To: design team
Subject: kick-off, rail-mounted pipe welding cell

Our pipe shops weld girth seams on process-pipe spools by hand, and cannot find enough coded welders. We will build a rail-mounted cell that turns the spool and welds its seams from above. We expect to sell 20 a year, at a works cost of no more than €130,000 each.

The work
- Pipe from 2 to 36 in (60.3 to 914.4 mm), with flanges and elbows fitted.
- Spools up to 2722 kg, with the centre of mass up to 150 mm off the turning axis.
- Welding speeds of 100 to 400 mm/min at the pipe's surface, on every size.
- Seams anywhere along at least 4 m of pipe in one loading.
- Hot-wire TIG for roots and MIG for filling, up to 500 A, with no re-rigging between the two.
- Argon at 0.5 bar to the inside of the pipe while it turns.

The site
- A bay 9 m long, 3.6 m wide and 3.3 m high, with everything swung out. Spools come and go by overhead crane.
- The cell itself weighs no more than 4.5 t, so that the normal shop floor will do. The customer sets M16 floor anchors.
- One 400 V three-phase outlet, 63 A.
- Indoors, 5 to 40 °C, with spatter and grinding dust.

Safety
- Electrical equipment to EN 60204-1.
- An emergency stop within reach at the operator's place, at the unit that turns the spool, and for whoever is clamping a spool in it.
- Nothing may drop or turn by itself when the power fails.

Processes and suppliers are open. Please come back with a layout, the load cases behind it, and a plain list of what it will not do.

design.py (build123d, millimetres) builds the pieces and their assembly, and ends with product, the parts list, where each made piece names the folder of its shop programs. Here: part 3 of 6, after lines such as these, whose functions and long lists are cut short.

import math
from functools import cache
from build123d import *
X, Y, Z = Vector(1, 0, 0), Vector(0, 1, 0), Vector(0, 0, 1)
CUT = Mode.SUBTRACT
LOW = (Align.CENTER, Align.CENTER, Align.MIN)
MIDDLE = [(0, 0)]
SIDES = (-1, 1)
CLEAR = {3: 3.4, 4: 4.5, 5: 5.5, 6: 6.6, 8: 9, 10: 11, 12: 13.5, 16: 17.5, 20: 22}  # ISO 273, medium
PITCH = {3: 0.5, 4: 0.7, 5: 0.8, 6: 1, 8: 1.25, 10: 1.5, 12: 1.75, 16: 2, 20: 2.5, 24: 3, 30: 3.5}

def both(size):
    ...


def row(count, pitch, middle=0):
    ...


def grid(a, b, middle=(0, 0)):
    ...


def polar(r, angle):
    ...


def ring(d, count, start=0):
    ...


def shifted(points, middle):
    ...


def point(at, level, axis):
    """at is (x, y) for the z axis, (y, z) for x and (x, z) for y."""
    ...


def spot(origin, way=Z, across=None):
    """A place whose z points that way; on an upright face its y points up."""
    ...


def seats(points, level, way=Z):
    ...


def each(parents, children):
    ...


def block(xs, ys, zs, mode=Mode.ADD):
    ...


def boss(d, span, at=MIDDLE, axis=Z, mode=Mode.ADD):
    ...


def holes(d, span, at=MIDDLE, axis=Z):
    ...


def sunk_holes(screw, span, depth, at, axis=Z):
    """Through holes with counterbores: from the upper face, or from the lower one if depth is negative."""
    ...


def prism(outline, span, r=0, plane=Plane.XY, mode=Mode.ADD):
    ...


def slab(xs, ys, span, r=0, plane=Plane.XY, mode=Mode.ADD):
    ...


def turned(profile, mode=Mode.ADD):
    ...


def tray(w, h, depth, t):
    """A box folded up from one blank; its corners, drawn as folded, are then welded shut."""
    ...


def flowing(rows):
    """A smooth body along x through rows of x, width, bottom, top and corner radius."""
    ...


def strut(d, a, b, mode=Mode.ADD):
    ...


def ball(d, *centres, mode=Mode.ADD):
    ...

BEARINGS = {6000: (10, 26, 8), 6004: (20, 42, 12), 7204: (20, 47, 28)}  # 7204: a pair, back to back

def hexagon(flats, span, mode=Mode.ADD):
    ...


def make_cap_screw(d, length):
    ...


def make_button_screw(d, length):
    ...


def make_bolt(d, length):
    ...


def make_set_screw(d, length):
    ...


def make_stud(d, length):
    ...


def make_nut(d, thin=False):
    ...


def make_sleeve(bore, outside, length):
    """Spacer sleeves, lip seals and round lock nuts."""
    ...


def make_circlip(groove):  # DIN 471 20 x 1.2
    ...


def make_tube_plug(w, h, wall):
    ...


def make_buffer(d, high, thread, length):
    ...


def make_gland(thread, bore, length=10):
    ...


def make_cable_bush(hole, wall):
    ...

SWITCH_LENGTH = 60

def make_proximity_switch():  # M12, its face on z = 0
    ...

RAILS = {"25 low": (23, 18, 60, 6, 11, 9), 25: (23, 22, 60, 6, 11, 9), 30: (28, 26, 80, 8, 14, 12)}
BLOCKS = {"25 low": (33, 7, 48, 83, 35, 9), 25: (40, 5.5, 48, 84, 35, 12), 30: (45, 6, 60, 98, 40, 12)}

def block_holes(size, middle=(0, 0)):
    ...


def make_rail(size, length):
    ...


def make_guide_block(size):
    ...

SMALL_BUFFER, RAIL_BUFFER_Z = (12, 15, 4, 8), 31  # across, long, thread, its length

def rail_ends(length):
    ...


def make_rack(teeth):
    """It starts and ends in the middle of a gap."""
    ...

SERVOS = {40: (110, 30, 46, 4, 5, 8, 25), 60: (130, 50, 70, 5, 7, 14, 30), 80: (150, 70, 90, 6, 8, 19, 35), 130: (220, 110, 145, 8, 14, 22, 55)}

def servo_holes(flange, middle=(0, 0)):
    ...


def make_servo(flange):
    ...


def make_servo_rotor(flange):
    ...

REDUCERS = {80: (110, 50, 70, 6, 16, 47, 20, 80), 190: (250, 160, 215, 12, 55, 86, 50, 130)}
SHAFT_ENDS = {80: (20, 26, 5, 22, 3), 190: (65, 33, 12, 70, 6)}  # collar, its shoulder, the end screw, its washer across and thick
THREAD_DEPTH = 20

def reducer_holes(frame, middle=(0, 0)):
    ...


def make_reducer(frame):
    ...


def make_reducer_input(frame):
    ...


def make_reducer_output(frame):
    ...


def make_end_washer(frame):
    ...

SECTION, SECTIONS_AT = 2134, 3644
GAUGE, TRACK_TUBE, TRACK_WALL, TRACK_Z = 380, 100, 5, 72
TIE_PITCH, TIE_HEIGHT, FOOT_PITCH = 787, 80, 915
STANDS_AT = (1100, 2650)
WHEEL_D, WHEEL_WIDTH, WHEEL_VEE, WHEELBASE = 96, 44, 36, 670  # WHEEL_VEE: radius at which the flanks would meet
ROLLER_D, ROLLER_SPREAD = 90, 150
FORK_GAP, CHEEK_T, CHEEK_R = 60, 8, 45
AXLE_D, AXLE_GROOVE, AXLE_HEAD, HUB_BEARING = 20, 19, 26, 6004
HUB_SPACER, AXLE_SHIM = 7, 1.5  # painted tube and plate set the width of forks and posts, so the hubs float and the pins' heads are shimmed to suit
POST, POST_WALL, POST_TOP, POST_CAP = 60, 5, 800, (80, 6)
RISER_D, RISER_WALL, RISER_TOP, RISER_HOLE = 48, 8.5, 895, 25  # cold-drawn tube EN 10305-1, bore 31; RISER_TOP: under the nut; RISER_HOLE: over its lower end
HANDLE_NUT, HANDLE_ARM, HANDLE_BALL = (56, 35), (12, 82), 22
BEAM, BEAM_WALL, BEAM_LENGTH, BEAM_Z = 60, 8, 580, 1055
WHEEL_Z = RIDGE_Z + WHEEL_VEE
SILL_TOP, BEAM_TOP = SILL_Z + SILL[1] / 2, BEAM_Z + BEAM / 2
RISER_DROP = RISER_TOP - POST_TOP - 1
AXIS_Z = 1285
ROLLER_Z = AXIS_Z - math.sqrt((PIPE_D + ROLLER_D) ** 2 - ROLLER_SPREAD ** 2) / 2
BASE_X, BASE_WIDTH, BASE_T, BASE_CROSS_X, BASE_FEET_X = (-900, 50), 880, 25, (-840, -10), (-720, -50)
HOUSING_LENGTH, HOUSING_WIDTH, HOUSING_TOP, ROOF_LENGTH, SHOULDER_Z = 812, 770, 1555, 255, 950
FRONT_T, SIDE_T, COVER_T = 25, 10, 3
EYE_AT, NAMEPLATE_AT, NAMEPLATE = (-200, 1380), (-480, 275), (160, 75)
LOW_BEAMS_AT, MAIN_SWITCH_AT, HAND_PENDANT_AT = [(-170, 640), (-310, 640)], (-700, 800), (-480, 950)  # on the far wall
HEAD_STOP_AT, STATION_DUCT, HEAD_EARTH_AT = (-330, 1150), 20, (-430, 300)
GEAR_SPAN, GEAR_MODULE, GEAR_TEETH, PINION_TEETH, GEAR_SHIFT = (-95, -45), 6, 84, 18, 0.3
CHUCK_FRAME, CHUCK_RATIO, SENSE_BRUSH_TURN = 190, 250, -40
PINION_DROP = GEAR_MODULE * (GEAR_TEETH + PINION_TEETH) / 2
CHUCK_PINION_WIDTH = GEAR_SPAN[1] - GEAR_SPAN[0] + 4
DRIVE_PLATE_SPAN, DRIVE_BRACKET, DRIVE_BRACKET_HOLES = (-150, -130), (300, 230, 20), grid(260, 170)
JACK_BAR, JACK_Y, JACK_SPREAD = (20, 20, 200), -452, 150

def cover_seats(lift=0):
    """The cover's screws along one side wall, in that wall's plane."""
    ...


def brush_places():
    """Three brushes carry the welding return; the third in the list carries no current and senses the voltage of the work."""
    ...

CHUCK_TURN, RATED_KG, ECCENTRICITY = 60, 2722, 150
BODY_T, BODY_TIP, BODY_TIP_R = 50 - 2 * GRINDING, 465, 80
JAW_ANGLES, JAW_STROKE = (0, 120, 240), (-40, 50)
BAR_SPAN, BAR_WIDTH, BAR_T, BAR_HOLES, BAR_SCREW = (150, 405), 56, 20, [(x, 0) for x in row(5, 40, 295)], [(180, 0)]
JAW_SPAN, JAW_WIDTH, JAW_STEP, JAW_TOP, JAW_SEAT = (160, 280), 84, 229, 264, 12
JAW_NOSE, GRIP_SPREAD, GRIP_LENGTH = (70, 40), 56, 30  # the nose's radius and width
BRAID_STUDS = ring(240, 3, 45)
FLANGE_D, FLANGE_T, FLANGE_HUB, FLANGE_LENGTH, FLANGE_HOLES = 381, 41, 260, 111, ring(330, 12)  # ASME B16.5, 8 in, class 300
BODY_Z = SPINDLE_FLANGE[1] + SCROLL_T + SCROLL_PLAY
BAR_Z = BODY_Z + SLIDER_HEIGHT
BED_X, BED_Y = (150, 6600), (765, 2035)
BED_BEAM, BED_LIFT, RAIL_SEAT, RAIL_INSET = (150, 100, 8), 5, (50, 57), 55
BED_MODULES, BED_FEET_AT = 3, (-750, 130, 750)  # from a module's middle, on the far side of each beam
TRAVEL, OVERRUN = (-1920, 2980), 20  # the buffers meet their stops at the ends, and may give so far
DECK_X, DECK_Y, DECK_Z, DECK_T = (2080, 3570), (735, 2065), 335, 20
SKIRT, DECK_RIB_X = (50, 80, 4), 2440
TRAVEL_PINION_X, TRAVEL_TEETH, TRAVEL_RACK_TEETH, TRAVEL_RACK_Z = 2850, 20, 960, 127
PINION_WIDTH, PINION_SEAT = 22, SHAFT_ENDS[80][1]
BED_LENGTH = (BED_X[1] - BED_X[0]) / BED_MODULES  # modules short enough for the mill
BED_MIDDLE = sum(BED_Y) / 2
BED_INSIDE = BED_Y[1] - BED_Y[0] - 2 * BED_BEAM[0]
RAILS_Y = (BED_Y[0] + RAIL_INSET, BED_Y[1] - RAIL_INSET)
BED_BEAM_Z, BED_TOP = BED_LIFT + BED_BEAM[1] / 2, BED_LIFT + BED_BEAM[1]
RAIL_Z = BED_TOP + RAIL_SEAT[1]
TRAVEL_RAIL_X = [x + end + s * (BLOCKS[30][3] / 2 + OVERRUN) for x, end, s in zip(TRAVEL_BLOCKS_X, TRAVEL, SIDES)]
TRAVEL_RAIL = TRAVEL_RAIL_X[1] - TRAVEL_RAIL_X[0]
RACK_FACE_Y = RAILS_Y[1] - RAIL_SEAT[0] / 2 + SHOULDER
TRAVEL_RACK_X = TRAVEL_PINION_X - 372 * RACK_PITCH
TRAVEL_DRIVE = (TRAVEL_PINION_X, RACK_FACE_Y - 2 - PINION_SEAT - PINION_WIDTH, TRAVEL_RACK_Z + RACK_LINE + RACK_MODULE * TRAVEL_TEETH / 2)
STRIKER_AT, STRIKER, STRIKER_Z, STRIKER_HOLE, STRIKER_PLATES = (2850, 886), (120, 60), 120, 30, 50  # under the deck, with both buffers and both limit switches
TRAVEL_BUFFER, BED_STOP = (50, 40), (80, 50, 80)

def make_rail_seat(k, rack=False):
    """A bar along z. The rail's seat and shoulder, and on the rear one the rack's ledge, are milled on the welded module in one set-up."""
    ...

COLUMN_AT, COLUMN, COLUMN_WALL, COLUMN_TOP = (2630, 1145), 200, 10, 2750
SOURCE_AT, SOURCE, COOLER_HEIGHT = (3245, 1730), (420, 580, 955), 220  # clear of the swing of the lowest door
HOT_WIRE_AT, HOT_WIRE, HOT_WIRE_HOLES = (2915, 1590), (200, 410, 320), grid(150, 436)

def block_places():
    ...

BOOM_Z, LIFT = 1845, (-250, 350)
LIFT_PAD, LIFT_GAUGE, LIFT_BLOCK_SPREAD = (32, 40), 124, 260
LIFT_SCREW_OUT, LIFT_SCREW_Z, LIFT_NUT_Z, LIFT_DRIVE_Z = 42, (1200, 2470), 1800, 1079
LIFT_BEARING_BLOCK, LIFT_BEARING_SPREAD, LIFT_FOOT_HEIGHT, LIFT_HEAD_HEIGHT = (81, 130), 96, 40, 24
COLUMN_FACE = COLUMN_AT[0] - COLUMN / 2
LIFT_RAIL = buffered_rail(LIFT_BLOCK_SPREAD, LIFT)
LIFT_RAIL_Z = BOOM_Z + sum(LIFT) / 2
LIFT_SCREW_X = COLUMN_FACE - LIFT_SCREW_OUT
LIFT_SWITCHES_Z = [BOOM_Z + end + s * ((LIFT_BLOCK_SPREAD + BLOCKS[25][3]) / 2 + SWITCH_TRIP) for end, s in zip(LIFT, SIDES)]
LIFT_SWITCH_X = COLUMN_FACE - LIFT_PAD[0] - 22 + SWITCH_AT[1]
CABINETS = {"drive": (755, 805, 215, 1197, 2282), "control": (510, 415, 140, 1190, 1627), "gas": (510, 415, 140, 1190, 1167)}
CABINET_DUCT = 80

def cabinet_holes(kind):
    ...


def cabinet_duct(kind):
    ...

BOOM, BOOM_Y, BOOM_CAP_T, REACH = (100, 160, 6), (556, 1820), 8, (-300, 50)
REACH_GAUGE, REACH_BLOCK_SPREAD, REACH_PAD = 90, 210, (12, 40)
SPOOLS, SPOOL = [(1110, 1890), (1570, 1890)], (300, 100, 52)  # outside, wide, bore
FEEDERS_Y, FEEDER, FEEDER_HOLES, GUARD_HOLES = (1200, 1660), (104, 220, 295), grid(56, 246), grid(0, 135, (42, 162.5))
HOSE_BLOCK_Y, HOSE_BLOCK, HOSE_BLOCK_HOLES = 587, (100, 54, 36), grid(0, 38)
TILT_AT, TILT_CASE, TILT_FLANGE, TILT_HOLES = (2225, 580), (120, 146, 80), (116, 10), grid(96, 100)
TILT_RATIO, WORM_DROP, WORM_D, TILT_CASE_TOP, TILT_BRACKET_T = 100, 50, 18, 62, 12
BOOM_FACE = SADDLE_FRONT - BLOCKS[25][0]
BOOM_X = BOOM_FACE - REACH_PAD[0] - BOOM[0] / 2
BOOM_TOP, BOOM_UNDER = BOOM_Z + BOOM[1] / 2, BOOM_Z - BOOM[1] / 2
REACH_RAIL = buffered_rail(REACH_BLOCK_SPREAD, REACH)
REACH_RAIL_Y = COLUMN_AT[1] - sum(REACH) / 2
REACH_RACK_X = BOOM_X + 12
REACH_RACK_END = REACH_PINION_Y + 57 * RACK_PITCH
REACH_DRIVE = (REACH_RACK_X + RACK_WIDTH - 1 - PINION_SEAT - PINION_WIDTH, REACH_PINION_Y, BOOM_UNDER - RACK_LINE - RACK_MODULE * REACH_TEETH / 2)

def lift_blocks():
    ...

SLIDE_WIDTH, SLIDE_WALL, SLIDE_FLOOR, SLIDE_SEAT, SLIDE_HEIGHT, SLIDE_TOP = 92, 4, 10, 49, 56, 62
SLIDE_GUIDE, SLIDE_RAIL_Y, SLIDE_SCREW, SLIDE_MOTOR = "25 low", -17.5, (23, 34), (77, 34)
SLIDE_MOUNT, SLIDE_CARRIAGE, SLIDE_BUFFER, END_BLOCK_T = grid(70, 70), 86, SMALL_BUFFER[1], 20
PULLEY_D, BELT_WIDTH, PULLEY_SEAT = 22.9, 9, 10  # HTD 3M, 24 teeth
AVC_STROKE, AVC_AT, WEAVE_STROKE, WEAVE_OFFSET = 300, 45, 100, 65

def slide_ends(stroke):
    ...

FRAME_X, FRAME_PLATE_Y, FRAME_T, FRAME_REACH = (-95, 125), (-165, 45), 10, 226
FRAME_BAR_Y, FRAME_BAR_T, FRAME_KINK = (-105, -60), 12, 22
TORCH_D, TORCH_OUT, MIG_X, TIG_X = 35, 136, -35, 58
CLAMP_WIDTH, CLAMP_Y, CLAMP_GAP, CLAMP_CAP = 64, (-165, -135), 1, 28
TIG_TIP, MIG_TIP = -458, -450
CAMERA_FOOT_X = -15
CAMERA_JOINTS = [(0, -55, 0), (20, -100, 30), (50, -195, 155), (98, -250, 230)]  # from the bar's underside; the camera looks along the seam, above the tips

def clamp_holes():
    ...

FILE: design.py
def make_clamp_cap():
    high = CLAMP_Y[1] - CLAMP_Y[0]
    with BuildPart() as cap:
        block(both(CLAMP_WIDTH), (CLAMP_GAP / 2, CLAMP_CAP), (0, high))
        holes(TORCH_D, (0, high))
        holes(CLEAR[6], (0, CLAMP_CAP), clamp_holes(), Y)
    return cap.part


TIG_BODY, TIG_NECK, TIG_THREAD = (90, 493), (45, 508), 16
GUIDE_TURN, GUIDE_INLET, GUIDE_TERMINAL = 70, (92, 62), (98, 88)  # the hot wire comes in along the seam; out from the torch's axis, and up


def on_guide(out, up):
    return *polar(out, GUIDE_TURN), up


def make_tig_torch():
    """From the electrode's tip upward."""
    with BuildPart() as torch:
        boss(TORCH_D, TIG_BODY)
        boss(TIG_THREAD, TIG_NECK)
        slab((-24, 80), both(44), (150, 205), 5, Plane.XY.rotated((0, 0, GUIDE_TURN)))
        slab((-62, 24), both(40), (112, 130), 5)
        for d, a, b in ((26, (58, 160), (58, 112)), (18, (40, 135), (112, 80)), (32, (58, 100), (84, 50)), (10, (84, 54), GUIDE_INLET), (6, (72, 52), (14, 4))):
            strut(d, on_guide(*a), on_guide(*b))
    return torch.part


def make_tig_insulator():
    with BuildPart() as insulator:
        turned([(0, 60), (17, 60), (19, 70), (19, TIG_BODY[0]), (0, TIG_BODY[0])])
        holes(TIG_THREAD + 0.1, (60, TIG_BODY[0]))
    return insulator.part


def make_tig_cup():
    with BuildPart() as cup:
        turned([(0, 0), (1.6, 5), (1.6, 20), (8, 20), (8, 8), (11, 8), (17, 30), (17, 60), (0, 60)])
        holes(TIG_THREAD, (TIG_NECK[0] - 1, 60))
    return cup.part


def make_tig_cap():
    with BuildPart() as cap:
        slab((-30, 40), both(40), (TIG_BODY[1], TIG_BODY[1] + 30), 12)
        fillet(cap.edges().group_by(Axis.Z)[-1], 6)
        holes(TIG_THREAD, (TIG_BODY[1], TIG_NECK[1] + 1))
    return cap.part


def make_mig_torch():
    with BuildPart() as torch:
        turned([(0, 0), (4, 0), (8, 14), (8, 50), (5, 56), (5, 265), (TORCH_D / 2, 275), (TORCH_D / 2, 345), (24, 350), (24, 432), (0, 432)])
    return torch.part


def make_camera_arm():
    joints = [Vector(p) for p in CAMERA_JOINTS]
    with BuildPart() as arm:
        strut(6, (0, 10, 0), (0, 0, 0))
        strut(22, (0, 0, 0), joints[0])
        for a, b, d in zip(joints, joints[1:], (34, 14, 30)):
            strut(d, a, b)
        ball(40, *joints[1:3])
        ball(36, joints[0])
        strut(16, joints[1] - Z * 34, joints[1] + Z * 34)  # locking knob
        block((joints[3].X - 42, joints[3].X + 22), (joints[3].Y - 20, joints[3].Y + 8), (joints[3].Z - 20, joints[3].Z + 20))
    return arm.part


def make_camera():
    with BuildPart() as camera:
        slab((-30, 26), (-62, 0), both(50), 5)
        holes(5, (22, 25), grid(30, 30, (-2, -31)))
        boss(30, (-50, -25), [(-2, -31)])  # lens
    return camera.part


# ---------------------------------------------------------------- Cabinets: x across, y up, z out from the column

SHEET, DOOR_DEPTH, DOOR_GAP, GASKET_T = 2, 18, 4, 6
PLATE_SPACER, PLATE_T, PLATE_INSET = 15, 5, 30
PLATE_Z, DOOR_FACE = SHEET + PLATE_SPACER, DOOR_GAP + DOOR_DEPTH
LOCK_INSET, LOCK_HOLE, KEEPER = 45, 22, (24, 48, 5)
LOCK_DEPTH = DOOR_FACE + 4 + KEEPER[2]
HINGE_INSET, EARTH_INSET = 70, (60, 110, 40)  # the earth studs: from the hinge side, the bottom and the rim

# In the rear side of the drive cabinet, as height and depth
VENTS_AT, VENT, VENT_CUTOUT, VENT_HOLES = [(-190, 110), (250, 110)], (150, 10), 125, grid(137, 137)

# What the mounting plates carry
DRIVE_SIZES = {"chuck": (90, 200, 170), "axis": (60, 170, 150), "slide": (45, 170, 130)}
DRIVES_AT = {"chuck": [(-260, 200)], "axis": [(x, 200) for x in (-160, -80, 0)], "slide": [(x, 200) for x in (100, 170, 240)]}
RESISTOR_AT, RESISTOR, RESISTOR_HOLES = (315, 200), (60, 300, 30), grid(0, 316)  # beside the exit filter
DIN_RAILS = {"drive": (600, [(0, -10), (0, -250)]), "control": (400, [(0, 95)])}
DIN_DEVICES = {  # cabinet, rail, places along it, width, height, depth
    "Source breaker": ("drive", 0, [-250], 54, 85, 70),
    "Breaker": ("drive", 0, [-170, -110, -50], 54, 85, 70),
    "Contactor": ("drive", 0, [30, 95], 55, 95, 110),
    "Power supply": ("drive", 0, [210], 125, 125, 120),
    "Terminal row": ("drive", 1, [-170, 30], 180, 55, 45),
    "Fuse row": ("drive", 1, [200], 70, 90, 70),
    "Motion controller": ("control", 0, [-110], 140, 100, 90),
    "Input output module": ("control", 0, [10, 70], 50, 100, 70),
    "Safety relay": ("control", 0, [150], 45, 100, 110),
}
COMPUTER_AT, COMPUTER = (-120, -95), (150, 100, 60)
BOARD_AT, BOARD, BOARD_HOLES, BOARD_POST = (120, -95), (100, 60, 1.6), grid(90, 50), 10
BOARD_TERMINALS = {"supply": (30, 24), "arc": (-24, 24), "signal": (30, -24)}
VALVES_AT, VALVE_BLOCK, VALVE_PITCH = (0, -105), (200, 50, 30), 60
CONTACTORS_AT, HEAD_CONTACTOR = [(-115, 100), (100, 100)], (160, 100, 105)


def lock_places(kind):
    w, h = CABINETS[kind][:2]
    return grid(0, 610 if kind == "drive" else 0, (w / 2 - LOCK_INSET, 0))


def hinge_places(kind):
    w, h = CABINETS[kind][:2]
    return grid(0, h - 2 * HINGE_INSET, (-w / 2, 0))


def make_cabinet(kind):
    w, h, depth = CABINETS[kind][:3]
    with BuildPart() as cabinet:
        tray(w, h, depth, SHEET)
        holes(CLEAR[8], (0, SHEET), cabinet_holes(kind))
        holes(CABINET_DUCT, (0, SHEET), [cabinet_duct(kind)])
        if kind == "drive":
            for y, z in VENTS_AT:
                slab(row(2, VENT_CUTOUT, y), row(2, VENT_CUTOUT, z), (0, w), 3, Plane.YZ, CUT)
                holes(CLEAR[4], (0, w), shifted(VENT_HOLES, (y, z)), X)
    return cabinet.part


def make_door(kind):
    """Its face lies down."""
    w, h = CABINETS[kind][:2]
    with BuildPart() as door:
        tray(w, h, DOOR_DEPTH, SHEET)
        holes(LOCK_HOLE + 0.3, (0, SHEET), lock_places(kind))
    return door.part


def make_door_gasket(kind):
    """Foam edge seal: its pad lies on the door's rim, and its leg is stuck inside the door."""
    w, h = CABINETS[kind][:2]
    top = GASKET_T + 10
    with BuildPart() as gasket:
        slab(both(w), both(h), (0, GASKET_T), 2)
        slab(both(w - 2 * SHEET), both(h - 2 * SHEET), (GASKET_T, top), 2)
        slab(both(w - 16), both(h - 16), (0, top), 2, mode=CUT)
    return gasket.part


def make_vent(depth):
    """Filter fan, or exit filter; its louvres lie on the wall."""
    size, t = VENT
    with BuildPart() as vent:
        slab(both(size), both(size), (0, t), 6)
        slab(both(VENT_CUTOUT - 1), both(VENT_CUTOUT - 1), (-depth, 0), 3)
        holes(VENT_CUTOUT - 9, (-depth, t / 2))
        for y in row(8, 14):
            block(both(VENT_CUTOUT - 15), (y - 4, y + 4), (t / 2 - 1, t), CUT)
        holes(4, (0, t - 1), VENT_HOLES)
    return vent.part


def make_keeper():
    with BuildPart() as keeper:
        slab((-KEEPER[0], 0), both(KEEPER[1]), (0, KEEPER[2]))
    return keeper.part


def make_hinge_leaf(pin):
    """Half of a weld-on lift-off hinge; its pin runs along y, beside the gap between door and cabinet."""
    with BuildPart() as leaf:
        block((-3, 0), (0, 25), (-DOOR_GAP / 2 - 12, -DOOR_GAP / 2 - 0.5))
        boss(8, (0, 25), [(-4.2, 0)], Y)
        if pin:
            boss(4.9, (25, 40), [(-4.2, 0)], Y)
        else:
            holes(5, (9, 25), [(-4.2, 0)], Y)
    return leaf.part


def make_door_lock():
    """The barrel of a quarter-turn lock, with its collar outside."""
    with BuildPart() as lock:
        boss(30, (0, 5))
        boss(LOCK_HOLE, (-LOCK_DEPTH, 0))
        holes(15, (1, 5))
        block(both(3), both(10), (1, 4))
        holes(6, (-LOCK_DEPTH, 10 - LOCK_DEPTH))
    return lock.part


def make_lock_nut():
    with BuildPart() as nut:
        hexagon(27, (-SHEET - 5, -SHEET))
        holes(LOCK_HOLE, (-SHEET - 5, -SHEET))
    return nut.part


def make_lock_tongue():
    with BuildPart() as tongue:
        slab((-11, LOCK_INSET - 8), both(18), (-LOCK_DEPTH - 4, -LOCK_DEPTH), 4)
        holes(CLEAR[6], (-LOCK_DEPTH - 4, -LOCK_DEPTH))
    return tongue.part


def drive_holes(size):
    return grid(0, DRIVE_SIZES[size][1] + 16)


def din_holes(kind):
    return grid(DIN_RAILS[kind][0] - 16, 0)


def flange_holes(size):
    return grid(size[0] + 16, 0)


def drive_screws():
    return [p for size, places in DRIVES_AT.items() for at in places for p in shifted(drive_holes(size), at)] + shifted(RESISTOR_HOLES, RESISTOR_AT)


def din_screws(kind):
    return [p for at in DIN_RAILS[kind][1] for p in shifted(din_holes(kind), at)]


def gas_screws():
    return shifted(flange_holes(VALVE_BLOCK), VALVES_AT) + [p for at in CONTACTORS_AT for p in shifted(flange_holes(HEAD_CONTACTOR), at)]


def make_mounting_plate(kind):
    w, h = CABINETS[kind][:2]
    span = (0, PLATE_T)
    with BuildPart() as plate:
        slab(both(w - 2 * PLATE_INSET), both(h - 2 * PLATE_INSET), span, 5)
        holes(CLEAR[8], span, cabinet_holes(kind))
        holes(CABINET_DUCT, span, [cabinet_duct(kind)])
        if kind in DIN_RAILS:
            holes(5, span, din_screws(kind))
        if kind == "drive":
            holes(5, span, drive_screws())
        elif kind == "control":
            holes(5, span, shifted(flange_holes(COMPUTER), COMPUTER_AT))
            holes(3, span, shifted(BOARD_HOLES, BOARD_AT))
        else:
            holes(5, span, gas_screws())
    return plate.part


def make_servo_drive(size):
    w, h, d = DRIVE_SIZES[size]
    with BuildPart() as drive:
        slab(both(w), both(h + 32), (0, 3), 3)
        slab(both(w), both(h), (3, d), 3)
        for z in range(10, 46, 8):  # heat sink
            block((w / 2 - 12, w / 2), both(h), (z, z + 4), CUT)
        for y in row(3, 45):  # plugs
            block(both(16), (y - 17, y + 17), (d, d + 10))
        holes(CLEAR[5], (0, 3), drive_holes(size))
    return drive.part


def make_braking_resistor():
    """It takes what an unbalanced spool feeds back into the chuck's drive while its heavy side sinks."""
    w, h, d = RESISTOR
    with BuildPart() as resistor:
        slab(both(w), both(h + 32), (0, 3), 3)
        block(both(w), both(h), (3, d))
        for x in row(5, 10):  # cooling ribs
            block((x - 2, x + 2), both(h), (d - 3, d), CUT)
        holes(CLEAR[5], (0, 3), RESISTOR_HOLES)
    return resistor.part


def make_din_rail(kind):  # EN 60715, 35 x 7.5
    side = [(13.5, 0), (13.5, 6.5), (17.5, 6.5), (17.5, 7.5), (12.5, 7.5), (12.5, 1)]
    with BuildPart() as rail:
        prism(side + [(-y, z) for y, z in side[::-1]], both(DIN_RAILS[kind][0]), plane=Plane.YZ)
        holes(CLEAR[5], (0, 1), din_holes(kind))
    return rail.part


def make_din_device(name):
    w, h, d = DIN_DEVICES[name][3:]
    with BuildPart() as device:
        block(both(w), both(h), (4, 0.7 * d))
        block(both(w), both(45), (0.7 * d, d))
        block(both(w), both(33.8), (4, 7.5), CUT)  # its foot snaps behind the rail's lips
        block(both(w), both(35), (6.5, 7.5), CUT)
        holes(5, (0.7 * d - 6, 0.7 * d), [(x, y) for x in row(int(w // 15), 15) for y in both(h - 9)])  # terminal screws
    return device.part


def make_computer():
    w, h, d = COMPUTER
    with BuildPart() as computer:
        slab(both(w + 32), both(h - 20), (0, 3), 3)
        block(both(w), both(h), (3, d))
        for x in row(12, 12):
            block((x - 3, x + 3), both(h), (d - 10, d), CUT)
        holes(CLEAR[5], (0, 3), flange_holes(COMPUTER))
    return computer.part

def make_head_contactor():
    w, h, d = HEAD_CONTACTOR
    with BuildPart() as contactor:
        slab(both(w + 32), both(h - 40), (0, 3), 3)
        block(both(w), both(h), (3, 0.7 * d))
        block(both(w), both(45), (0.7 * d, d))
        holes(CLEAR[5], (0, 3), flange_holes(HEAD_CONTACTOR))
    return contactor.part


def make_valve_block():
    w, h, d = VALVE_BLOCK
    with BuildPart() as valves:
        slab(both(w + 32), both(h), (0, 3), 3)
        block(both(w), both(h), (3, d))
        boss(36, (d, d + 50), [(x, 0) for x in row(3, VALVE_PITCH)])
        holes(CLEAR[5], (0, 3), flange_holes(VALVE_BLOCK))
    return valves.part


def make_arc_board():
    with BuildPart() as board:
        slab(both(BOARD[0]), both(BOARD[1]), (0, BOARD[2]))
        holes(3.2, (0, BOARD[2]), BOARD_HOLES)
    return board.part


def make_board_post():
    with BuildPart() as post:
        hexagon(5.5, (0, BOARD_POST))
        boss(3, (-6, 0))
        holes(3, (2, BOARD_POST))
    return post.part


# ---------------------------------------------------------------- Pendant arm: each link along its own x, z up from the floor

ARM_FOOT_HOLES, ARM_BORE = ring(150, 4), 44
UPPER_ARM, UPPER_TURN, LOWER_ARM, LOWER_TURN = 850, -51.5, 1095, -69
SWIVEL_Z, ELBOW_Z, UPPER_Z = 2830, 2842, 2905
NECKS = [(110, 215, 2695), (885, 985, 2395)]  # from, to, middle
NECK, CUFF = (104, 164), (146, 216)
DROP_Z = (1745, 2040, 2245, 2320)  # coupling, sleeve, cone, dome
YOKE_Z, YOKE_D, YOKE_LEGS, TEE_HALF, ELBOW_HALF = 1662, 48, (-250, 262), 60, 95
NIPPLE, NIPPLE_LENGTH, YOKE_NUT = 32, 22, (40, 6)
SWIVEL_RANGE, ELBOW_RANGE, CONSOLE_RANGE = (-30, 0), (-5, 10), (-5, 10)  # the rotation limiters keep the console 300 from the pipe's axis
LIMITER = 8  # half of the lug's angle


def sector(radii, span, angles, at=(0, 0), mode=Mode.ADD):
    """A rotation limiter's lug, or the slot in which it runs."""
    first, last = angles[0] - LIMITER, angles[1] + LIMITER
    with BuildSketch(Plane.XY.offset(span[0]), mode=Mode.PRIVATE) as section:
        with BuildLine():
            for r in radii:
                CenterArc(at, r, first, last - first)
            for a in (first, last):
                Line(*shifted([polar(r, a) for r in radii], at))
        make_face()
    extrude(section.sketch, span[1] - span[0], dir=Z, mode=mode)


def make_arm_foot():
    high = SWIVEL_Z - COLUMN_TOP
    with BuildPart() as foot:
        turned([(88, 0), (88, 14), (62, 18), (52, 45), (52, high), (34, high), (34, high + 20), (38, high + 20), (38, high + 30), (ARM_BORE / 2, high + 30), (ARM_BORE / 2, 0)])
        sunk_holes(8, (0, 20), 8, ARM_FOOT_HOLES)
        sector((36, 42), (high + 20, high + 30), [UPPER_TURN + 180] * 2)
    return foot.part


def bearing_room(x, z, angles):
    holes(68.1, (z, z + 20), [(x, 0)])
    holes(76.1, (z + 19.95, z + 30.05), [(x, 0)])
    sector((36, 42.2), (z + 19.95, z + 30.05), angles, (x, 0), CUT)


def make_upper_arm():
    with BuildPart() as arm:
        boss(104, (SWIVEL_Z, 2985))
        fillet(arm.edges().group_by(Axis.Z)[-1], 30)
        slab(both(70), [UPPER_Z + z for z in both(96)], (0, UPPER_ARM - 52), 18, Plane.YZ)
        boss(92, (ELBOW_Z, UPPER_Z), [(UPPER_ARM, 0)])
        block((UPPER_ARM - 60, UPPER_ARM), both(60), (UPPER_Z - 44, UPPER_Z))
        bearing_room(0, SWIVEL_Z, [180 - a for a in SWIVEL_RANGE[::-1]])
        bearing_room(UPPER_ARM, ELBOW_Z, [LOWER_TURN - UPPER_TURN + a for a in ELBOW_RANGE])
        holes(ARM_BORE, (SWIVEL_Z, UPPER_Z + 15))
        holes(ARM_BORE, (ELBOW_Z, UPPER_Z), [(UPPER_ARM, 0)])
        block((0, UPPER_ARM), both(40), (UPPER_Z - 30, UPPER_Z + 30), CUT)
    return arm.part


def make_arm_dome(notch):
    """Cover of a joint; the upper one stands over the beam's end."""
    with BuildPart() as dome:
        boss(104, (0, 122))
        fillet(dome.edges().group_by(Axis.Z)[-1], 50)
        holes(92.2, (0, 70))
        holes(56, (0, 100))
        if notch:
            block((-60, 0), both(60.4), (0, 95), CUT)
    return dome.part


def make_lower_arm():
    (a0, a1, high), (b0, b1, low) = NECKS
    w, h = NECK
    with BuildPart() as arm:
        flowing([(-78, 70, 2765, ELBOW_Z - 12, 25), (-55, 140, 2735, ELBOW_Z - 3, 35), (0, 170, 2680, ELBOW_Z - 3, 40), (60, 156, 2630, ELBOW_Z - 12, 42), (a0, 130, high - 92, high + 100, 40)])
        turned([(0, 2800), (58, 2800), (58, ELBOW_Z), (34, ELBOW_Z), (34, ELBOW_Z + 20), (38, ELBOW_Z + 20), (38, ELBOW_Z + 30), (0, ELBOW_Z + 30)])
        sector((36, 42), (ELBOW_Z + 20, ELBOW_Z + 30), (0, 0))
        for x0, x1, z in NECKS:
            slab(both(w), (z - h / 2, z + h / 2), (x0, x1), 30, Plane.YZ)
        flowing([(a1, 84, high - 70, high + 50, 18), (b0, 84, low - 50, low + 70, 18)])
        flowing([(b1, 120, low - 92, low + 88, 36), (b1 + 28, 118, low - 88, low + 78, 38), (LOWER_ARM - 53, 96, low - 80, low + 50, 38)])
        with Locations((LOWER_ARM, 0, DROP_Z[2])):
            Cone(48, 68, DROP_Z[3] - DROP_Z[2], align=LOW)
        holes(ARM_BORE, (high, ELBOW_Z + 30))
        holes(ARM_BORE, (DROP_Z[2], DROP_Z[3]), [(LOWER_ARM, 0)])
        way = [(0, 0, high + 30), (a1, 0, high - 10), (b0, 0, low + 10), (LOWER_ARM - 40, 0, low - 20)]
        for a, b in zip(way, way[1:]):
            strut(ARM_BORE - 2, a, b, CUT)
        ball(ARM_BORE + 14, *way[:3], mode=CUT)
    return arm.part


def make_drop_dome():
    with BuildPart() as dome:
        add(make_arm_dome(False))
        block((-60, 0), both(40), (30, 85), CUT)
    return dome.part


def make_arm_cuff():
    (w, h), (inner_w, inner_h) = CUFF, NECK
    with BuildPart() as cuff:
        flowing([(0, w - 10, *both(h - 10), 40), (50, w, *both(h), 44), (100, w - 14, *both(h - 16), 40)])
        slab(both(inner_w + 0.2), both(inner_h + 0.2), (-1, 101), 30, Plane.YZ, CUT)
    return cuff.part


def make_drop_tube():
    coupling, sleeve, cone, _ = DROP_Z
    with BuildPart() as tube:
        turned([(ARM_BORE / 2, coupling - 20), (26, coupling - 20), (26, coupling - 10), (24, coupling - 10), (24, coupling), (29, coupling), (29, sleeve), (43, sleeve), (43, cone), (ARM_BORE / 2, cone)])
        sector((25, 29), (coupling - 20, coupling - 10), (0, 0))
    return tube.part


def make_yoke_tee():
    coupling = DROP_Z[0]
    with BuildPart() as tee:
        boss(64, (YOKE_Z, coupling))
        boss(YOKE_D + 8, both(2 * TEE_HALF), [(0, YOKE_Z)], X)
        turned([(0, coupling - 20.05), (26.05, coupling - 20.05), (26.05, coupling - 9.95), (24.05, coupling - 9.95), (24.05, coupling), (0, coupling)], CUT)
        sector((25, 29.2), (coupling - 20.05, coupling - 9.95), [LOWER_TURN - a for a in CONSOLE_RANGE[::-1]], mode=CUT)
        holes(ARM_BORE - 2, (YOKE_Z, coupling))
        holes(YOKE_D - 8, both(2 * TEE_HALF), [(0, YOKE_Z)], X)
        for s in SIDES:
            holes(YOKE_D, sorted((s * TEE_HALF, s * (TEE_HALF - 24))), [(0, YOKE_Z)], X)
    return tee.part


def make_yoke_elbow():
    """Its socket opens toward +x; its threaded nipple passes through the housing's top."""
    d, top = YOKE_D + 8, CONSOLE_Z[1]
    with BuildPart() as elbow:
        boss(d, (0, ELBOW_HALF), [(0, YOKE_Z)], X)
        boss(d - 4, (top, YOKE_Z))
        ball(d + 2, (0, 0, YOKE_Z))
        boss(NIPPLE, (top - NIPPLE_LENGTH, top))
        holes(YOKE_D - 8, (0, ELBOW_HALF), [(0, YOKE_Z)], X)
        holes(NIPPLE - 7, (top - NIPPLE_LENGTH, YOKE_Z))
        ball(YOKE_D - 2, (0, 0, YOKE_Z), mode=CUT)
        holes(YOKE_D, (ELBOW_HALF - 24, ELBOW_HALF), [(0, YOKE_Z)], X)
    return elbow.part


def yoke_tube_length(leg):
    return abs(leg) - TEE_HALF - ELBOW_HALF + 48


def make_yoke_tube(leg):
    return make_sleeve(YOKE_D - 8, YOKE_D, yoke_tube_length(leg))


# ---------------------------------------------------------------- Console: a housing lies on its face, z toward its back

CONSOLE_Z, CONSOLE_DEPTH, CONSOLE_T = (1145, 1570), 50, 2.5
HOUSINGS = {"main": (-612, -7), "side": (33, 357)}  # along the pipe, from the drop tube
BEZELS = {"main": (578, 312, 36), "side": (290, 392, 0)}  # width, height, rise over the housing's middle
GLASS = {"main": (528, 246, 14), "side": (228, 330, 10)}
BEZEL_T, CORNER_POST, CONSOLE_LINK, LINK_Z = 8, 12, (40, 24, 200), 1440
BUTTON_Y, BUTTON_PITCH, BUTTON_HOLE, STOP_X = -163, 52.5, 22.3, 266
GRAB_X, GRAB_Z, GRAB_D, GRAB_POSTS, GRAB_POST_D, GRAB_POST_WALL = (-575, -85), 1075, 22, (-440, -220), 16, 4
GRAB_BACKING = 20  # square
YOKE_BACKING, NIPPLE_DEPTH = (45, 12), 28  # welded in under a housing's top; from the housing's face


def housing_size(kind):
    return HOUSINGS[kind][1] - HOUSINGS[kind][0], CONSOLE_Z[1] - CONSOLE_Z[0]


def in_housing(kind, x):
    return sum(HOUSINGS[kind]) / 2 - x


def bezel_holes(kind):
    return grid(BEZELS[kind][0] - 60, BEZELS[kind][1] - 12)


def screen_holes(kind):
    return shifted(bezel_holes(kind), (0, BEZELS[kind][2]))


def corner_posts(kind):
    w, h = housing_size(kind)
    return grid(w - 2 * CONSOLE_T - CORNER_POST, h - 60)


def buttons():
    return [(STOP_X - k * BUTTON_PITCH, BUTTON_Y) for k in range(11)]


def nipple_x(kind):
    return in_housing(kind, YOKE_LEGS[kind == "side"])


def backing_y(kind):
    return housing_size(kind)[1] / 2 - CONSOLE_T - YOKE_BACKING[1] / 2


def backing_screws(kind):
    return grid(80, 0, (nipple_x(kind), backing_y(kind)))


def back_screws(kind):
    return corner_posts(kind) + backing_screws(kind)


def link_holes():
    return [(LINK_Z - sum(CONSOLE_Z) / 2 + y, CONSOLE_DEPTH / 2) for y in both(CONSOLE_LINK[2] - 40)]


def make_housing(kind):
    w, h = housing_size(kind)
    bezel_w, bezel_h, rise = BEZELS[kind]
    main = kind == "main"
    with BuildPart() as housing:
        tray(w, h, CONSOLE_DEPTH, CONSOLE_T)
        slab(both(bezel_w - 24), [rise + y for y in both(bezel_h - 24)], (0, CONSOLE_T), 3, mode=CUT)
        holes(CLEAR[4], (0, CONSOLE_T), screen_holes(kind))
        holes(NIPPLE + 0.5, (0, h), [(nipple_x(kind), NIPPLE_DEPTH)], Y)
        holes(CLEAR[6], (-w, 0) if main else (0, w), link_holes(), X)
        if main:
            holes(BUTTON_HOLE, (0, CONSOLE_T), buttons())
            holes(CLEAR[6], (-h, 0), [(in_housing(kind, x), 22) for x in GRAB_POSTS], Y)
    return housing.part


def make_housing_back(kind):
    w, h = housing_size(kind)
    with BuildPart() as back:
        slab(both(w), both(h), (0, CONSOLE_T), 3)
        holes(CLEAR[4], (0, CONSOLE_T), back_screws(kind))
    return back.part


def make_yoke_backing(kind):
    """It runs from side to side of its housing, with its rear edge on -x; the yoke's nut and the back are screwed to it."""
    w, t = YOKE_BACKING
    with BuildPart() as bar:
        block(both(w), both(t), both(housing_size(kind)[0] - 2 * CONSOLE_T))
        holes(NIPPLE + 0.5, both(t), [(CONSOLE_DEPTH - w / 2 - NIPPLE_DEPTH, nipple_x(kind))], Y)
        holes(4, (-w / 2, 12 - w / 2), [(0, x) for x, _ in backing_screws(kind)], X)
    return bar.part


def make_corner_post():
    with BuildPart() as post:
        block(both(CORNER_POST), both(CORNER_POST), (-20, 0))
        holes(4, (-20, 0))
    return post.part


def make_screen(kind):
    """Panel monitor; its bezel lies on the housing's face."""
    w, h, _ = BEZELS[kind]
    glass_w, glass_h, rise = GLASS[kind]
    with BuildPart() as screen:
        slab(both(w), both(h), (-BEZEL_T, 0), 4)
        slab(both(w - 25), both(h - 25), (0, 12), 3)
        slab(both(w - 120), both(h - 120), (12, 40), 3)
        block(both(glass_w + 3), [rise + y for y in both(glass_h + 3)], (-BEZEL_T, 3 - BEZEL_T), CUT)
        holes(4, (1 - BEZEL_T, 0), bezel_holes(kind))
    return screen.part


def make_screen_glass(kind):
    w, h, rise = GLASS[kind]
    with BuildPart() as glass:
        block(both(w), [rise + y for y in both(h)], (-BEZEL_T, 2 - BEZEL_T))
    return glass.part


def make_glass_bed(kind):
    w, h, rise = GLASS[kind]
    with BuildPart() as bed:
        block(both(w), [rise + y for y in both(h)], (2 - BEZEL_T, 3 - BEZEL_T))
        block(both(w - 12), [rise + y for y in both(h - 12)], (2 - BEZEL_T, 3 - BEZEL_T), CUT)
    return bed.part


@cache
def make_control_body():
    """The front of a 22 mm control: its collar and its threaded barrel."""
    with BuildPart() as body:
        turned([(0, -13), (11, -13), (11, 0), (15, 0), (15, 7), (13, 9), (0, 9)])
    return body.part


def make_contact_block():
    with BuildPart() as contacts:
        boss(29, (-14, -CONSOLE_T))
        holes(22, (-14, -CONSOLE_T))
        block(both(29), both(38), (-44, -14))
    return contacts.part


def make_button_cap():
    with BuildPart() as cap:
        boss(23, (9, 13))
        fillet(cap.edges().group_by(Axis.Z)[-1], 2)
    return cap.part


def make_selector_knob():
    with BuildPart() as knob:
        boss(23, (9, 13))
        slab(both(7), both(26), (13, 25), 3)
    return knob.part


def make_stop_head():
    with BuildPart() as head:
        boss(40, (20, 39))
        fillet(head.edges().group_by(Axis.Z)[-1], 9)
        boss(18, (9, 20))
    return head.part


def make_console_link():
    w, d, h = CONSOLE_LINK
    with BuildPart() as link:
        block(both(w), both(d), both(h))
        holes(6, both(w), grid(0, h - 40), X)
    return link.part


def make_grab_bar():
    with BuildPart() as bar:
        boss(GRAB_D, GRAB_X)
        holes(CLEAR[6], both(GRAB_D), [(0, x) for x in GRAB_POSTS], Y)
    return bar.part


def make_grab_backing():
    with BuildPart() as bar:
        block(both(GRAB_BACKING), both(GRAB_BACKING), (GRAB_POSTS[0] - 40, GRAB_POSTS[1] + 40))
        holes(6, both(GRAB_BACKING), [(0, x) for x in GRAB_POSTS], Y)
    return bar.part


def make_grab_post():
    return make_sleeve(GRAB_POST_D - 2 * GRAB_POST_WALL, GRAB_POST_D, CONSOLE_Z[0] - GRAB_Z - GRAB_D / 2)


# ---------------------------------------------------------------- Parts list

S235, S355, DC01, LAMINATE = "mild steel S235", "structural steel S355", "steel DC01", "phenolic laminate"
C45, ALLOY, AL6061, AL5052 = "steel C45", "alloy steel 42CrMo4", "aluminium 6061-T6", "aluminium 5052-H32"
BLACK, YELLOW, GREY, LIGHT = "#0c0c0d paint", "#c9c13a paint", "#414143 paint", "#c4c7c8 paint"
ZINC, BLACKENED, ANODISED, PLASTIC = "zinc steel", "blackened steel", "aluminium", "black plastic"
SCREWS = {"ISO4762": make_cap_screw, "ISO7380": make_button_screw, "ISO4017": make_bolt, "ISO4026": make_set_screw, "ROD": make_stud}

pieces, bodies, copies = {}, {"frame": []}, {}


def owners(places, on):
    """The body of each copy. on: one body, or several that share the copies in consecutive runs."""
    names = [on] if isinstance(on, str) else on
    return [names[k * len(names) // len(places)] for k in range(len(places))]


def placed(name, entry, part, places, on):
    """Lists a piece and its copies."""
    pieces[name] = entry
    copies[name] = {f"{name}-{k + 1}": place * part for k, place in enumerate(places)}
    for copy, owner in zip(copies[name], owners(places, on)):
        bodies.setdefault(owner, []).append(copy)
    return copies[name].values()


def made(name, part, material, finish, places, on="frame", **more):
    return placed(name, {"folder": name.lower().replace(" ", "_"), "material": material, "finish": finish, **more}, part, places, on)


def bought(name, part, sold_as, material, finish, grams, places, on="frame", **more):
    return placed(name, {"bought": sold_as, "material": material, "finish": finish, "grams": grams, **more}, part, places, on)


def standard(name, part, sold_as, places, on="frame"):
    return placed(name, {"bought": sold_as}, part, places, on)


def screws(name, d, length, places, on="frame", kind="ISO4762"):
    return standard(name, SCREWS[kind](d, length), f"{kind} M{d}x{length}", places, on)


def nuts(name, d, places, on="frame"):
    return standard(name, make_nut(d), f"ISO4032 M{d}", places, on)


def plugs(name, section, places, on="frame"):
    w, h, wall = section
    return bought(name, make_tube_plug(*section), f"ribbed end plug for tube {w} x {h} x {wall}", "HDPE", PLASTIC, round(w * h / 150), places, on)


def bushes(name, hole, wall, places, on="frame"):
    return bought(name, make_cable_bush(hole, wall), f"cable grommet {hole}, for a wall of {wall}", "rubber", "black rubber", round(hole * (wall + 8) / 130), places, on)


def glands(name, thread, bore, points):
    return bought(name, make_gland(thread, bore), f"brass cable gland M{thread} x 1.5", "brass", "chrome", 2 * thread, seats(points, HOUSING_WIDTH / 2, Y), threads=shank_thread(thread, 10, 1.5))


def work(name, part, sold_as, kilos, places):
    return bought(name, part, sold_as, "steel", "steel", 1000 * kilos, places, "spool", prop=True)


def threads(d, span, at=MIDDLE, axis=Z, male=False, pitch=None):
    return [{"male": male, "d": d, "pitch": pitch or PITCH[d], "from": point(p, span[0], axis), "to": point(p, span[1], axis)} for p in at]


def shank_thread(d, length, pitch=None):
    return threads(d, (0, -length), male=True, pitch=pitch)


def levels(*zs):
    return [Pos(0, 0, z) for z in zs]


def turns(*angles):
    return [Rot(0, 0, a) for a in angles]


SERVO_NAMES = {40: ("100 W 0.32 Nm", 650), 60: ("400 W 1.27 Nm", 1700), 80: ("750 W 2.39 Nm", 3600), 130: ("1.5 kW 4.8 Nm", 7500)}
RAIL_GRAMS = {"25 low": (2.7, 410), 25: (3.2, 510), 30: (4.5, 880)}  # a mm of rail, a block


def servo_name(flange):
    return f"AC servo motor {flange} mm, {SERVO_NAMES[flange][0]}, 3000 rpm, with brake and absolute encoder"


def servo(name, flange, places, on):
    return bought(name, make_servo(flange), servo_name(flange), "aluminium", "#1b1b1d paint" if flange > 60 else "#b9b6b0 paint", round(0.7 * SERVO_NAMES[flange][1]), places, on)


def rotor(name, flange, places, on):
    return bought(name, make_servo_rotor(flange), servo_name(flange), "steel", "steel", round(0.3 * SERVO_NAMES[flange][1]), places, on)


def reducer_part(name, kind, frame, ratio, places, on):
    length, _, _, screw, _, out, _, motor = REDUCERS[frame]
    end = SHAFT_ENDS[frame][2]
    part, share, tapped = {
        "case": (make_reducer, 0.55, threads(screw, (0, -THREAD_DEPTH), reducer_holes(frame)) + threads(SERVOS[motor][3], (-length, THREAD_DEPTH - length), servo_holes(motor))),
        "input": (make_reducer_input, 0.15, []), "output": (make_reducer_output, 0.3, threads(end, (out, out - 3 * end)))}[kind]
    grams, rating = {80: (2800, "110 Nm"), 190: (36000, "1750 Nm, 2400 peak, 40 kN across its shaft on taper rollers")}[frame]
    return bought(name, part(frame), f"planetary reducer {frame} mm, {ratio}:1, {rating}, with clamp hub", "steel", BLACKENED, round(share * grams), places, on, **({"threads": tapped} if tapped else {}))


def end_washers(name, frame, places, on):
    _, _, screw, d, t = SHAFT_ENDS[frame]
    return bought(name, make_end_washer(frame), f"shaft end washer M{screw}, {d} x {t}", "steel", ZINC, round(d * d * t / 170), places, on)


def set_screws(name, sold_as, d, length, places, on):
    return bought(name, make_set_screw(d, length), f"{sold_as} M{d} x {length}", "steel", BLACKENED, round(d * d * length / 205), places, on, threads=shank_thread(d, length))


def circlips(name, places, on):
    return bought(name, make_circlip(AXLE_GROOVE), "shaft circlip DIN 471 20 x 1.2, groove 19 x 1.3", "spring steel", BLACKENED, 1.3, places, on, flexible=True)


def shims(name, places, on):
    return bought(name, make_sleeve(AXLE_D + 0.1, 28, AXLE_SHIM), f"shim ring DIN 988 20 x 28 x {AXLE_SHIM}, thickness chosen at assembly", "steel", "steel", 3.5, places, on)


def bed_seat(name, k, rack=False):
    return made(name, make_rail_seat(k, rack), S235, BLACK, [spot((MODULES_X[k], RAILS_Y[rack], BED_TOP), X)])


def rails(name, size, length, places, on):
    return bought(name, make_rail(size, length), f"profile rail size {size}, {length:g} long" + ", in two lengths that butt" * (length > 4000), "steel", BLACKENED if size == 30 else "steel", round(RAIL_GRAMS[size][0] * length), places, on)


def guide_blocks(name, size, places, on):
    top, deep = BLOCKS[size][0], BLOCKS[size][5]
    return bought(name, make_guide_block(size), f"ball guide block size {size}", "steel", BLACKENED, RAIL_GRAMS[size][1], places, on, threads=threads(RAILS[size][3], (top, top - deep), block_holes(size)))


def racks(name, teeth, places, on):
    return bought(name, make_rack(teeth), f"rack module 2, {teeth} teeth, hardened" + ", in six lengths that butt" * (teeth == TRAVEL_RACK_TEETH), "steel", BLACKENED, 31 * teeth, places, on)


def buffers(name, d, high, thread, length, places, on="frame", finish="black rubber"):
    return bought(name, make_buffer(d, high, thread, length), f"rubber buffer {d} x {high}, M{thread}", "rubber", finish, round(d * high / 15), places, on, threads=shank_thread(thread, length))


def limit_switches(name, places, on):
    return bought(name, make_proximity_switch(), "inductive proximity switch M12, 24 V", "brass", "chrome", 40, places, on, threads=shank_thread(12, SWITCH_LENGTH, 1))


# ---------------------------------------------------------------- Places

SECTIONS_X, TRACKS_Y = row(3, SECTION, SECTIONS_AT), both(GAUGE)
SECTION_ENDS = [spot((x + s * SECTION / 2, y, TRACK_Z), -X * s) for x in SECTIONS_X for s in SIDES for y in TRACKS_Y]
TRACK_JOINTS = [spot((x, y, TRACK_Z), X) for x in row(4, SECTION, SECTIONS_AT) for y in TRACKS_Y]
TRACK_FEET = [spot((x + u, s * (GAUGE + TRACK_TUBE) / 2, 0), Z, Y * s) for x in SECTIONS_X for u in row(3, FOOT_PITCH) for s in SIDES]
BASE_FEET = [spot((x, s * BASE_WIDTH / 2, 0), Z, Y * s) for x in BASE_FEET_X for s in SIDES]
MODULES_X = [BED_X[0] + k * BED_LENGTH for k in range(BED_MODULES)]
BEAMS_Y = row(2, BED_INSIDE + BED_BEAM[0], BED_MIDDLE)
BED_FEET = [spot((x + BED_LENGTH / 2 + u, y + BED_BEAM[0] / 2, 0), Z, Y) for y in BEAMS_Y for x in MODULES_X for u in BED_FEET_AT]
FEET = TRACK_FEET + BASE_FEET + BED_FEET

STANDS, STAND_TOPS = ["stand 1", "stand 2"], ["beam 1", "beam 2"]
WHEELS, ROLLERS, HANDLES = ([f"{kind} {k + 1}" for k in range(count)] for kind, count in (("wheel", 8), ("roller", 4), ("handle", 4)))
STAND = [Pos(x, 0, 0) for x in STANDS_AT]
LEGS = each(STAND, [Pos(0, y, 0) for y in TRACKS_Y])
LEG_SIDES, FORKS = each(LEGS, turns(0, 180)), each(STAND, turns(0, 180))
HANDLE_ARMS = each(LEG_SIDES, [spot((0, HANDLE_NUT[0] / 2 - 6, RISER_TOP + HANDLE_NUT[1] / 2), Y)])
RISER_PINS = each(LEGS, [spot((0, POST / 2, SILL_TOP + RISER_DROP + RISER_HOLE), Y)])
BEAM_ENDS = each(FORKS, [spot((0, BEAM_LENGTH / 2, BEAM_Z), Y)])
WHEEL_HUBS = each(LEG_SIDES, [spot((WHEELBASE / 2, 0, WHEEL_Z), -Y)])
ROLLER_HUBS = each(FORKS, [spot((0, ROLLER_SPREAD / 2, ROLLER_Z), X)])
HUBS, HUB_OWNERS = WHEEL_HUBS + ROLLER_HUBS, [s for s in STANDS for _ in range(4)] + [s for s in STAND_TOPS for _ in range(2)]
HUB_BEARINGS = each(HUBS, levels(-WHEEL_WIDTH / 2, WHEEL_WIDTH / 2 - BEARINGS[HUB_BEARING][2]))
CHEEK_OUT = FORK_GAP / 2 + CHEEK_T
CHEEK_LEVELS = (FORK_GAP / 2, -CHEEK_OUT)

AXIS = spot((0, 0, AXIS_Z), X)
CHUCK = AXIS * Rot(0, 0, CHUCK_TURN)
JAWS, JAW_BODIES = each([CHUCK], turns(*JAW_ANGLES)), ["jaw 1", "jaw 2", "jaw 3"]
CHUCK_DRIVE = AXIS * Pos(0, -PINION_DROP, DRIVE_PLATE_SPAN[1])
CHUCK_PINION = CHUCK_DRIVE * Rot(0, 0, 90 + 180 / PINION_TEETH + (-90 - CHUCK_TURN) % (360 / GEAR_TEETH) * GEAR_TEETH / PINION_TEETH)
JACKS = each([CHUCK_DRIVE], seats(grid(JACK_SPREAD, 0, (0, JACK_BAR[0] / 2)), -DRIVE_BRACKET[1] / 2, -Y))
BRACKET_SEATS = each([AXIS], seats(shifted(DRIVE_BRACKET_HOLES, (0, -PINION_DROP)), DRIVE_PLATE_SPAN[0], -Z))
GRIP_TIP = math.sqrt((FLANGE_D / 2) ** 2 - (GRIP_SPREAD / 2 - 5.5) ** 2)  # where the rims of the cups meet the flange
BRUSHES = each([AXIS], seats(brush_places(), DRIVE_PLATE_SPAN[0], -Z))
UNION = AXIS * spot((0, 0, GEAR_SPAN[0] + 1), -Z)
NAMEPLATE_PLACE = spot(point(NAMEPLATE_AT, -HOUSING_WIDTH / 2, Y), -Y)
STATION_PLACES = [spot(point(HEAD_STOP_AT, s * HOUSING_WIDTH / 2, Y), Y * s) for s in SIDES]
MAIN_SWITCH_PLACE, HAND_PENDANT_PLACE, *LOW_BEAMS = seats([MAIN_SWITCH_AT, HAND_PENDANT_AT, *LOW_BEAMS_AT], HOUSING_WIDTH / 2, Y)
CHUCK_WASHER = CHUCK_PINION * Pos(0, 0, SHAFT_ENDS[CHUCK_FRAME][1] + CHUCK_PINION_WIDTH)
JAW_TOPS = each(JAWS, levels(BAR_Z + BAR_T))
BRAID_BOLTS = each(JAWS, [spot((BAR_SPAN[0], 0, BAR_Z + BAR_T / 2), -X)]), each([CHUCK], seats(BRAID_STUDS, BODY_Z + BODY_T))
COVER_SCREWS = [spot((at.X, y, at.Y), Vector(out.X, 0, out.Y)) for at, out in cover_seats(COVER_T) for y in both(HOUSING_WIDTH - SIDE_T)]
FLANGE_X = JAW_STEP + FLANGE_LENGTH

SPLICES = [spot((x, y + BED_BEAM[0] / 2, BED_BEAM_Z), Y) for y in BEAMS_Y for x in MODULES_X[1:]]
TRAVEL_RAILS = [Pos(sum(TRAVEL_RAIL_X) / 2, y, RAIL_Z) for y in RAILS_Y]
TRAVEL_RACK = spot((TRAVEL_RACK_X, RACK_FACE_Y, TRAVEL_RACK_Z), -Y)
STRIKER_PLACE = Pos(*STRIKER_AT, STRIKER_Z)
TRAVEL_BUFFERS = [STRIKER_PLACE * spot((s * STRIKER[0] / 2, 0, STRIKER_HOLE), X * s) for s in SIDES]
TRAVEL_SWITCHES = [STRIKER_PLACE * spot((s * STRIKER_PLATES / 2, STRIKER[1] / 2, STRIKER_HOLE), Y, Z * s) for s in SIDES]
BED_STOPS = [Pos(STRIKER_AT[0] + end + s * ((STRIKER[0] + BED_STOP[0]) / 2 + TRAVEL_BUFFER[1]), STRIKER_AT[1], BED_TOP) for end, s in zip(TRAVEL, SIDES)]
SKIRTS_Y = (DECK_Y[0] + SKIRT[0] / 2, DECK_Y[1] - SKIRT[0] / 2)
BASE_SIDES = grid(BASE_WIDTH - TRACK_TUBE, 0, (0, TRACK_Z))
TRAVEL_BLOCKS = seats(block_places(), RAIL_Z)
TRAVEL_GEAR = spot(TRAVEL_DRIVE, Y)
SOURCE_PLACE, HOT_WIRE_PLACE = Pos(*SOURCE_AT, DECK_Z), Pos(*HOT_WIRE_AT, DECK_Z)
SOURCE_FRONT = SOURCE_PLACE * spot((0, -SOURCE[1] / 2, 0), -Y)

LIFT_FACE = COLUMN_FACE - LIFT_PAD[0]
LIFT_RAILS = [spot((LIFT_FACE, y, LIFT_RAIL_Z), -X, Z) for y in row(2, LIFT_GAUGE, COLUMN_AT[1])]
LIFT_BLOCKS = [spot(point(at, LIFT_FACE, X), -X, Z) for at in lift_blocks()]
LIFT_LINE = Pos(LIFT_SCREW_X, COLUMN_AT[1], 0)
LIFT_GEAR, LIFT_FOOT = LIFT_LINE * Pos(0, 0, LIFT_DRIVE_Z), LIFT_LINE * Pos(0, 0, LIFT_SCREW_Z[0])
LIFT_NUT = LIFT_LINE * spot((0, 0, LIFT_NUT_Z), -Z)
LIFT_HEAD = LIFT_LINE * Pos(0, 0, LIFT_SCREW_Z[1])
LIFT_BRAKE_PLACE = LIFT_HEAD * Pos(0, 0, LIFT_HEAD_HEIGHT)
LIFT_SWITCHES = [spot((LIFT_SWITCH_X, COLUMN_AT[1] + COLUMN / 2, z), Y, -Z) for z in LIFT_SWITCHES_Z]
LOCK_NUT, LIFT_BEARING = 12, BEARINGS[7204][2]

REACH_RAILS = seats(grid(0, REACH_GAUGE, (REACH_RAIL_Y, BOOM_Z)), BOOM_FACE, X)
REACH_RACK = spot((REACH_RACK_X, REACH_RACK_END, BOOM_UNDER), X, -Y)
REACH_GEAR = spot(REACH_DRIVE, X)
RAIL_STOPS = each(TRAVEL_RAILS, seats(rail_ends(TRAVEL_RAIL), 0)) + each(LIFT_RAILS, seats(rail_ends(LIFT_RAIL), 0)) + each(REACH_RAILS, seats(rail_ends(REACH_RAIL), 0))
RAIL_BUFFERS = [rail * spot((s * length / 2, 0, RAIL_BUFFER_Z), -X * s) for both_rails, length in ((LIFT_RAILS, LIFT_RAIL), (REACH_RAILS, REACH_RAIL)) for rail in both_rails for s in SIDES]
PINION_WASHERS, PINIONS = each([TRAVEL_GEAR, REACH_GEAR], levels(PINION_SEAT + PINION_WIDTH)), ["travel pinion", "reach pinion"]
SWITCH_BODIES = ["carriage", "carriage", "saddle"]
SPOOL_HUBS = seats(SPOOLS, BOOM_X - BOOM[0] / 2, -X)
FEEDERS, HOSE_SADDLE = [Pos(BOOM_X, y, BOOM_TOP) for y in FEEDERS_Y], Pos(BOOM_X, HOSE_BLOCK_Y, BOOM_TOP)

TILT = spot((*TILT_AT, BOOM_Z), -Y)
TILT_MOTOR = TILT * spot((-TILT_CASE[0] / 2, -WORM_DROP, TILT_CASE[2] / 2), X)
AVC = TILT * Pos(0, 0, TILT_CASE[2] + TILT_FLANGE[1]) * Rot(0, 0, 90)
WEAVE = AVC * Pos(AVC_AT, WEAVE_OFFSET, SLIDE_TOP) * Rot(0, 0, 90)
TORCHES = WEAVE * Pos(0, 0, SLIDE_TOP) * Rot(0, 0, 180)
SLIDES = [(AVC, AVC_STROKE), (WEAVE, WEAVE_STROKE)]
SLIDE_BASES, SLIDE_TOPS, SLIDE_SPINDLES, SLIDE_ROTORS = ["head", "avc carriage"], ["avc carriage", "torches"], ["avc screw", "weave screw"], ["avc rotor", "weave rotor"]
CARRIAGES = [AVC * Pos(AVC_AT, 0, 0), WEAVE]
SLIDE_RAILS = each([AVC, WEAVE], [Pos(0, SLIDE_RAIL_Y, SLIDE_FLOOR)])
SLIDE_ENDS = [slide * spot((x - END_BLOCK_T / 2, 0, 0), X) for slide, stroke in SLIDES for x in slide_ends(stroke)]
FAR_ENDS, DRIVE_ENDS = SLIDE_ENDS[::2], SLIDE_ENDS[1::2]
MOTOR_PLATES = each(DRIVE_ENDS, levels(END_BLOCK_T))
SLIDE_MOTORS, SLIDE_PULLEYS = each(MOTOR_PLATES, [Pos(*SLIDE_MOTOR)]), each(MOTOR_PLATES, [Pos(*SLIDE_SCREW, PULLEY_SEAT)])
SLIDE_NUTS = each(CARRIAGES, seats([SLIDE_SCREW], SLIDE_CARRIAGE / 2, X))
SMALL_BEARING = BEARINGS[6000][2]
BEARING_FLOOR = END_BLOCK_T - 2 * SMALL_BEARING
SLIDE_BEARINGS = [end * Pos(*SLIDE_SCREW, BEARING_FLOOR + k * SMALL_BEARING) for far, near in zip(FAR_ENDS, DRIVE_ENDS) for end, k in ((far, 0), (near, 0), (near, 1))]
CLAMPS = [TORCHES * spot((x, CLAMP_Y[0], TORCH_OUT), Y) for x in (MIG_X, TIG_X)]
MIG_LINE, TORCH_BODIES = TORCHES * Pos(MIG_X, 0, 0), ["mig torch", "torches"]
TIG, MIG = (TORCHES * spot((x, tip, TORCH_OUT), Y, X) for x, tip in ((TIG_X, TIG_TIP), (MIG_X, MIG_TIP)))
CAMERA_FOOT = TORCHES * Pos(CAMERA_FOOT_X, FRAME_BAR_Y[0], FRAME_REACH + FRAME_BAR_T / 2)
CAMERA = CAMERA_FOOT * Pos(CAMERA_JOINTS[3]) * Pos(-42, -20, 0)

CABINET = {kind: spot((COLUMN_FACE + COLUMN, y, z), X) for kind, (_, _, _, y, z) in CABINETS.items()}
PLATE_TOP = PLATE_Z + PLATE_T
VENTS = each([CABINET["drive"]], seats(VENTS_AT, CABINETS["drive"][0] / 2, X))
FAN_DEPTH = 60
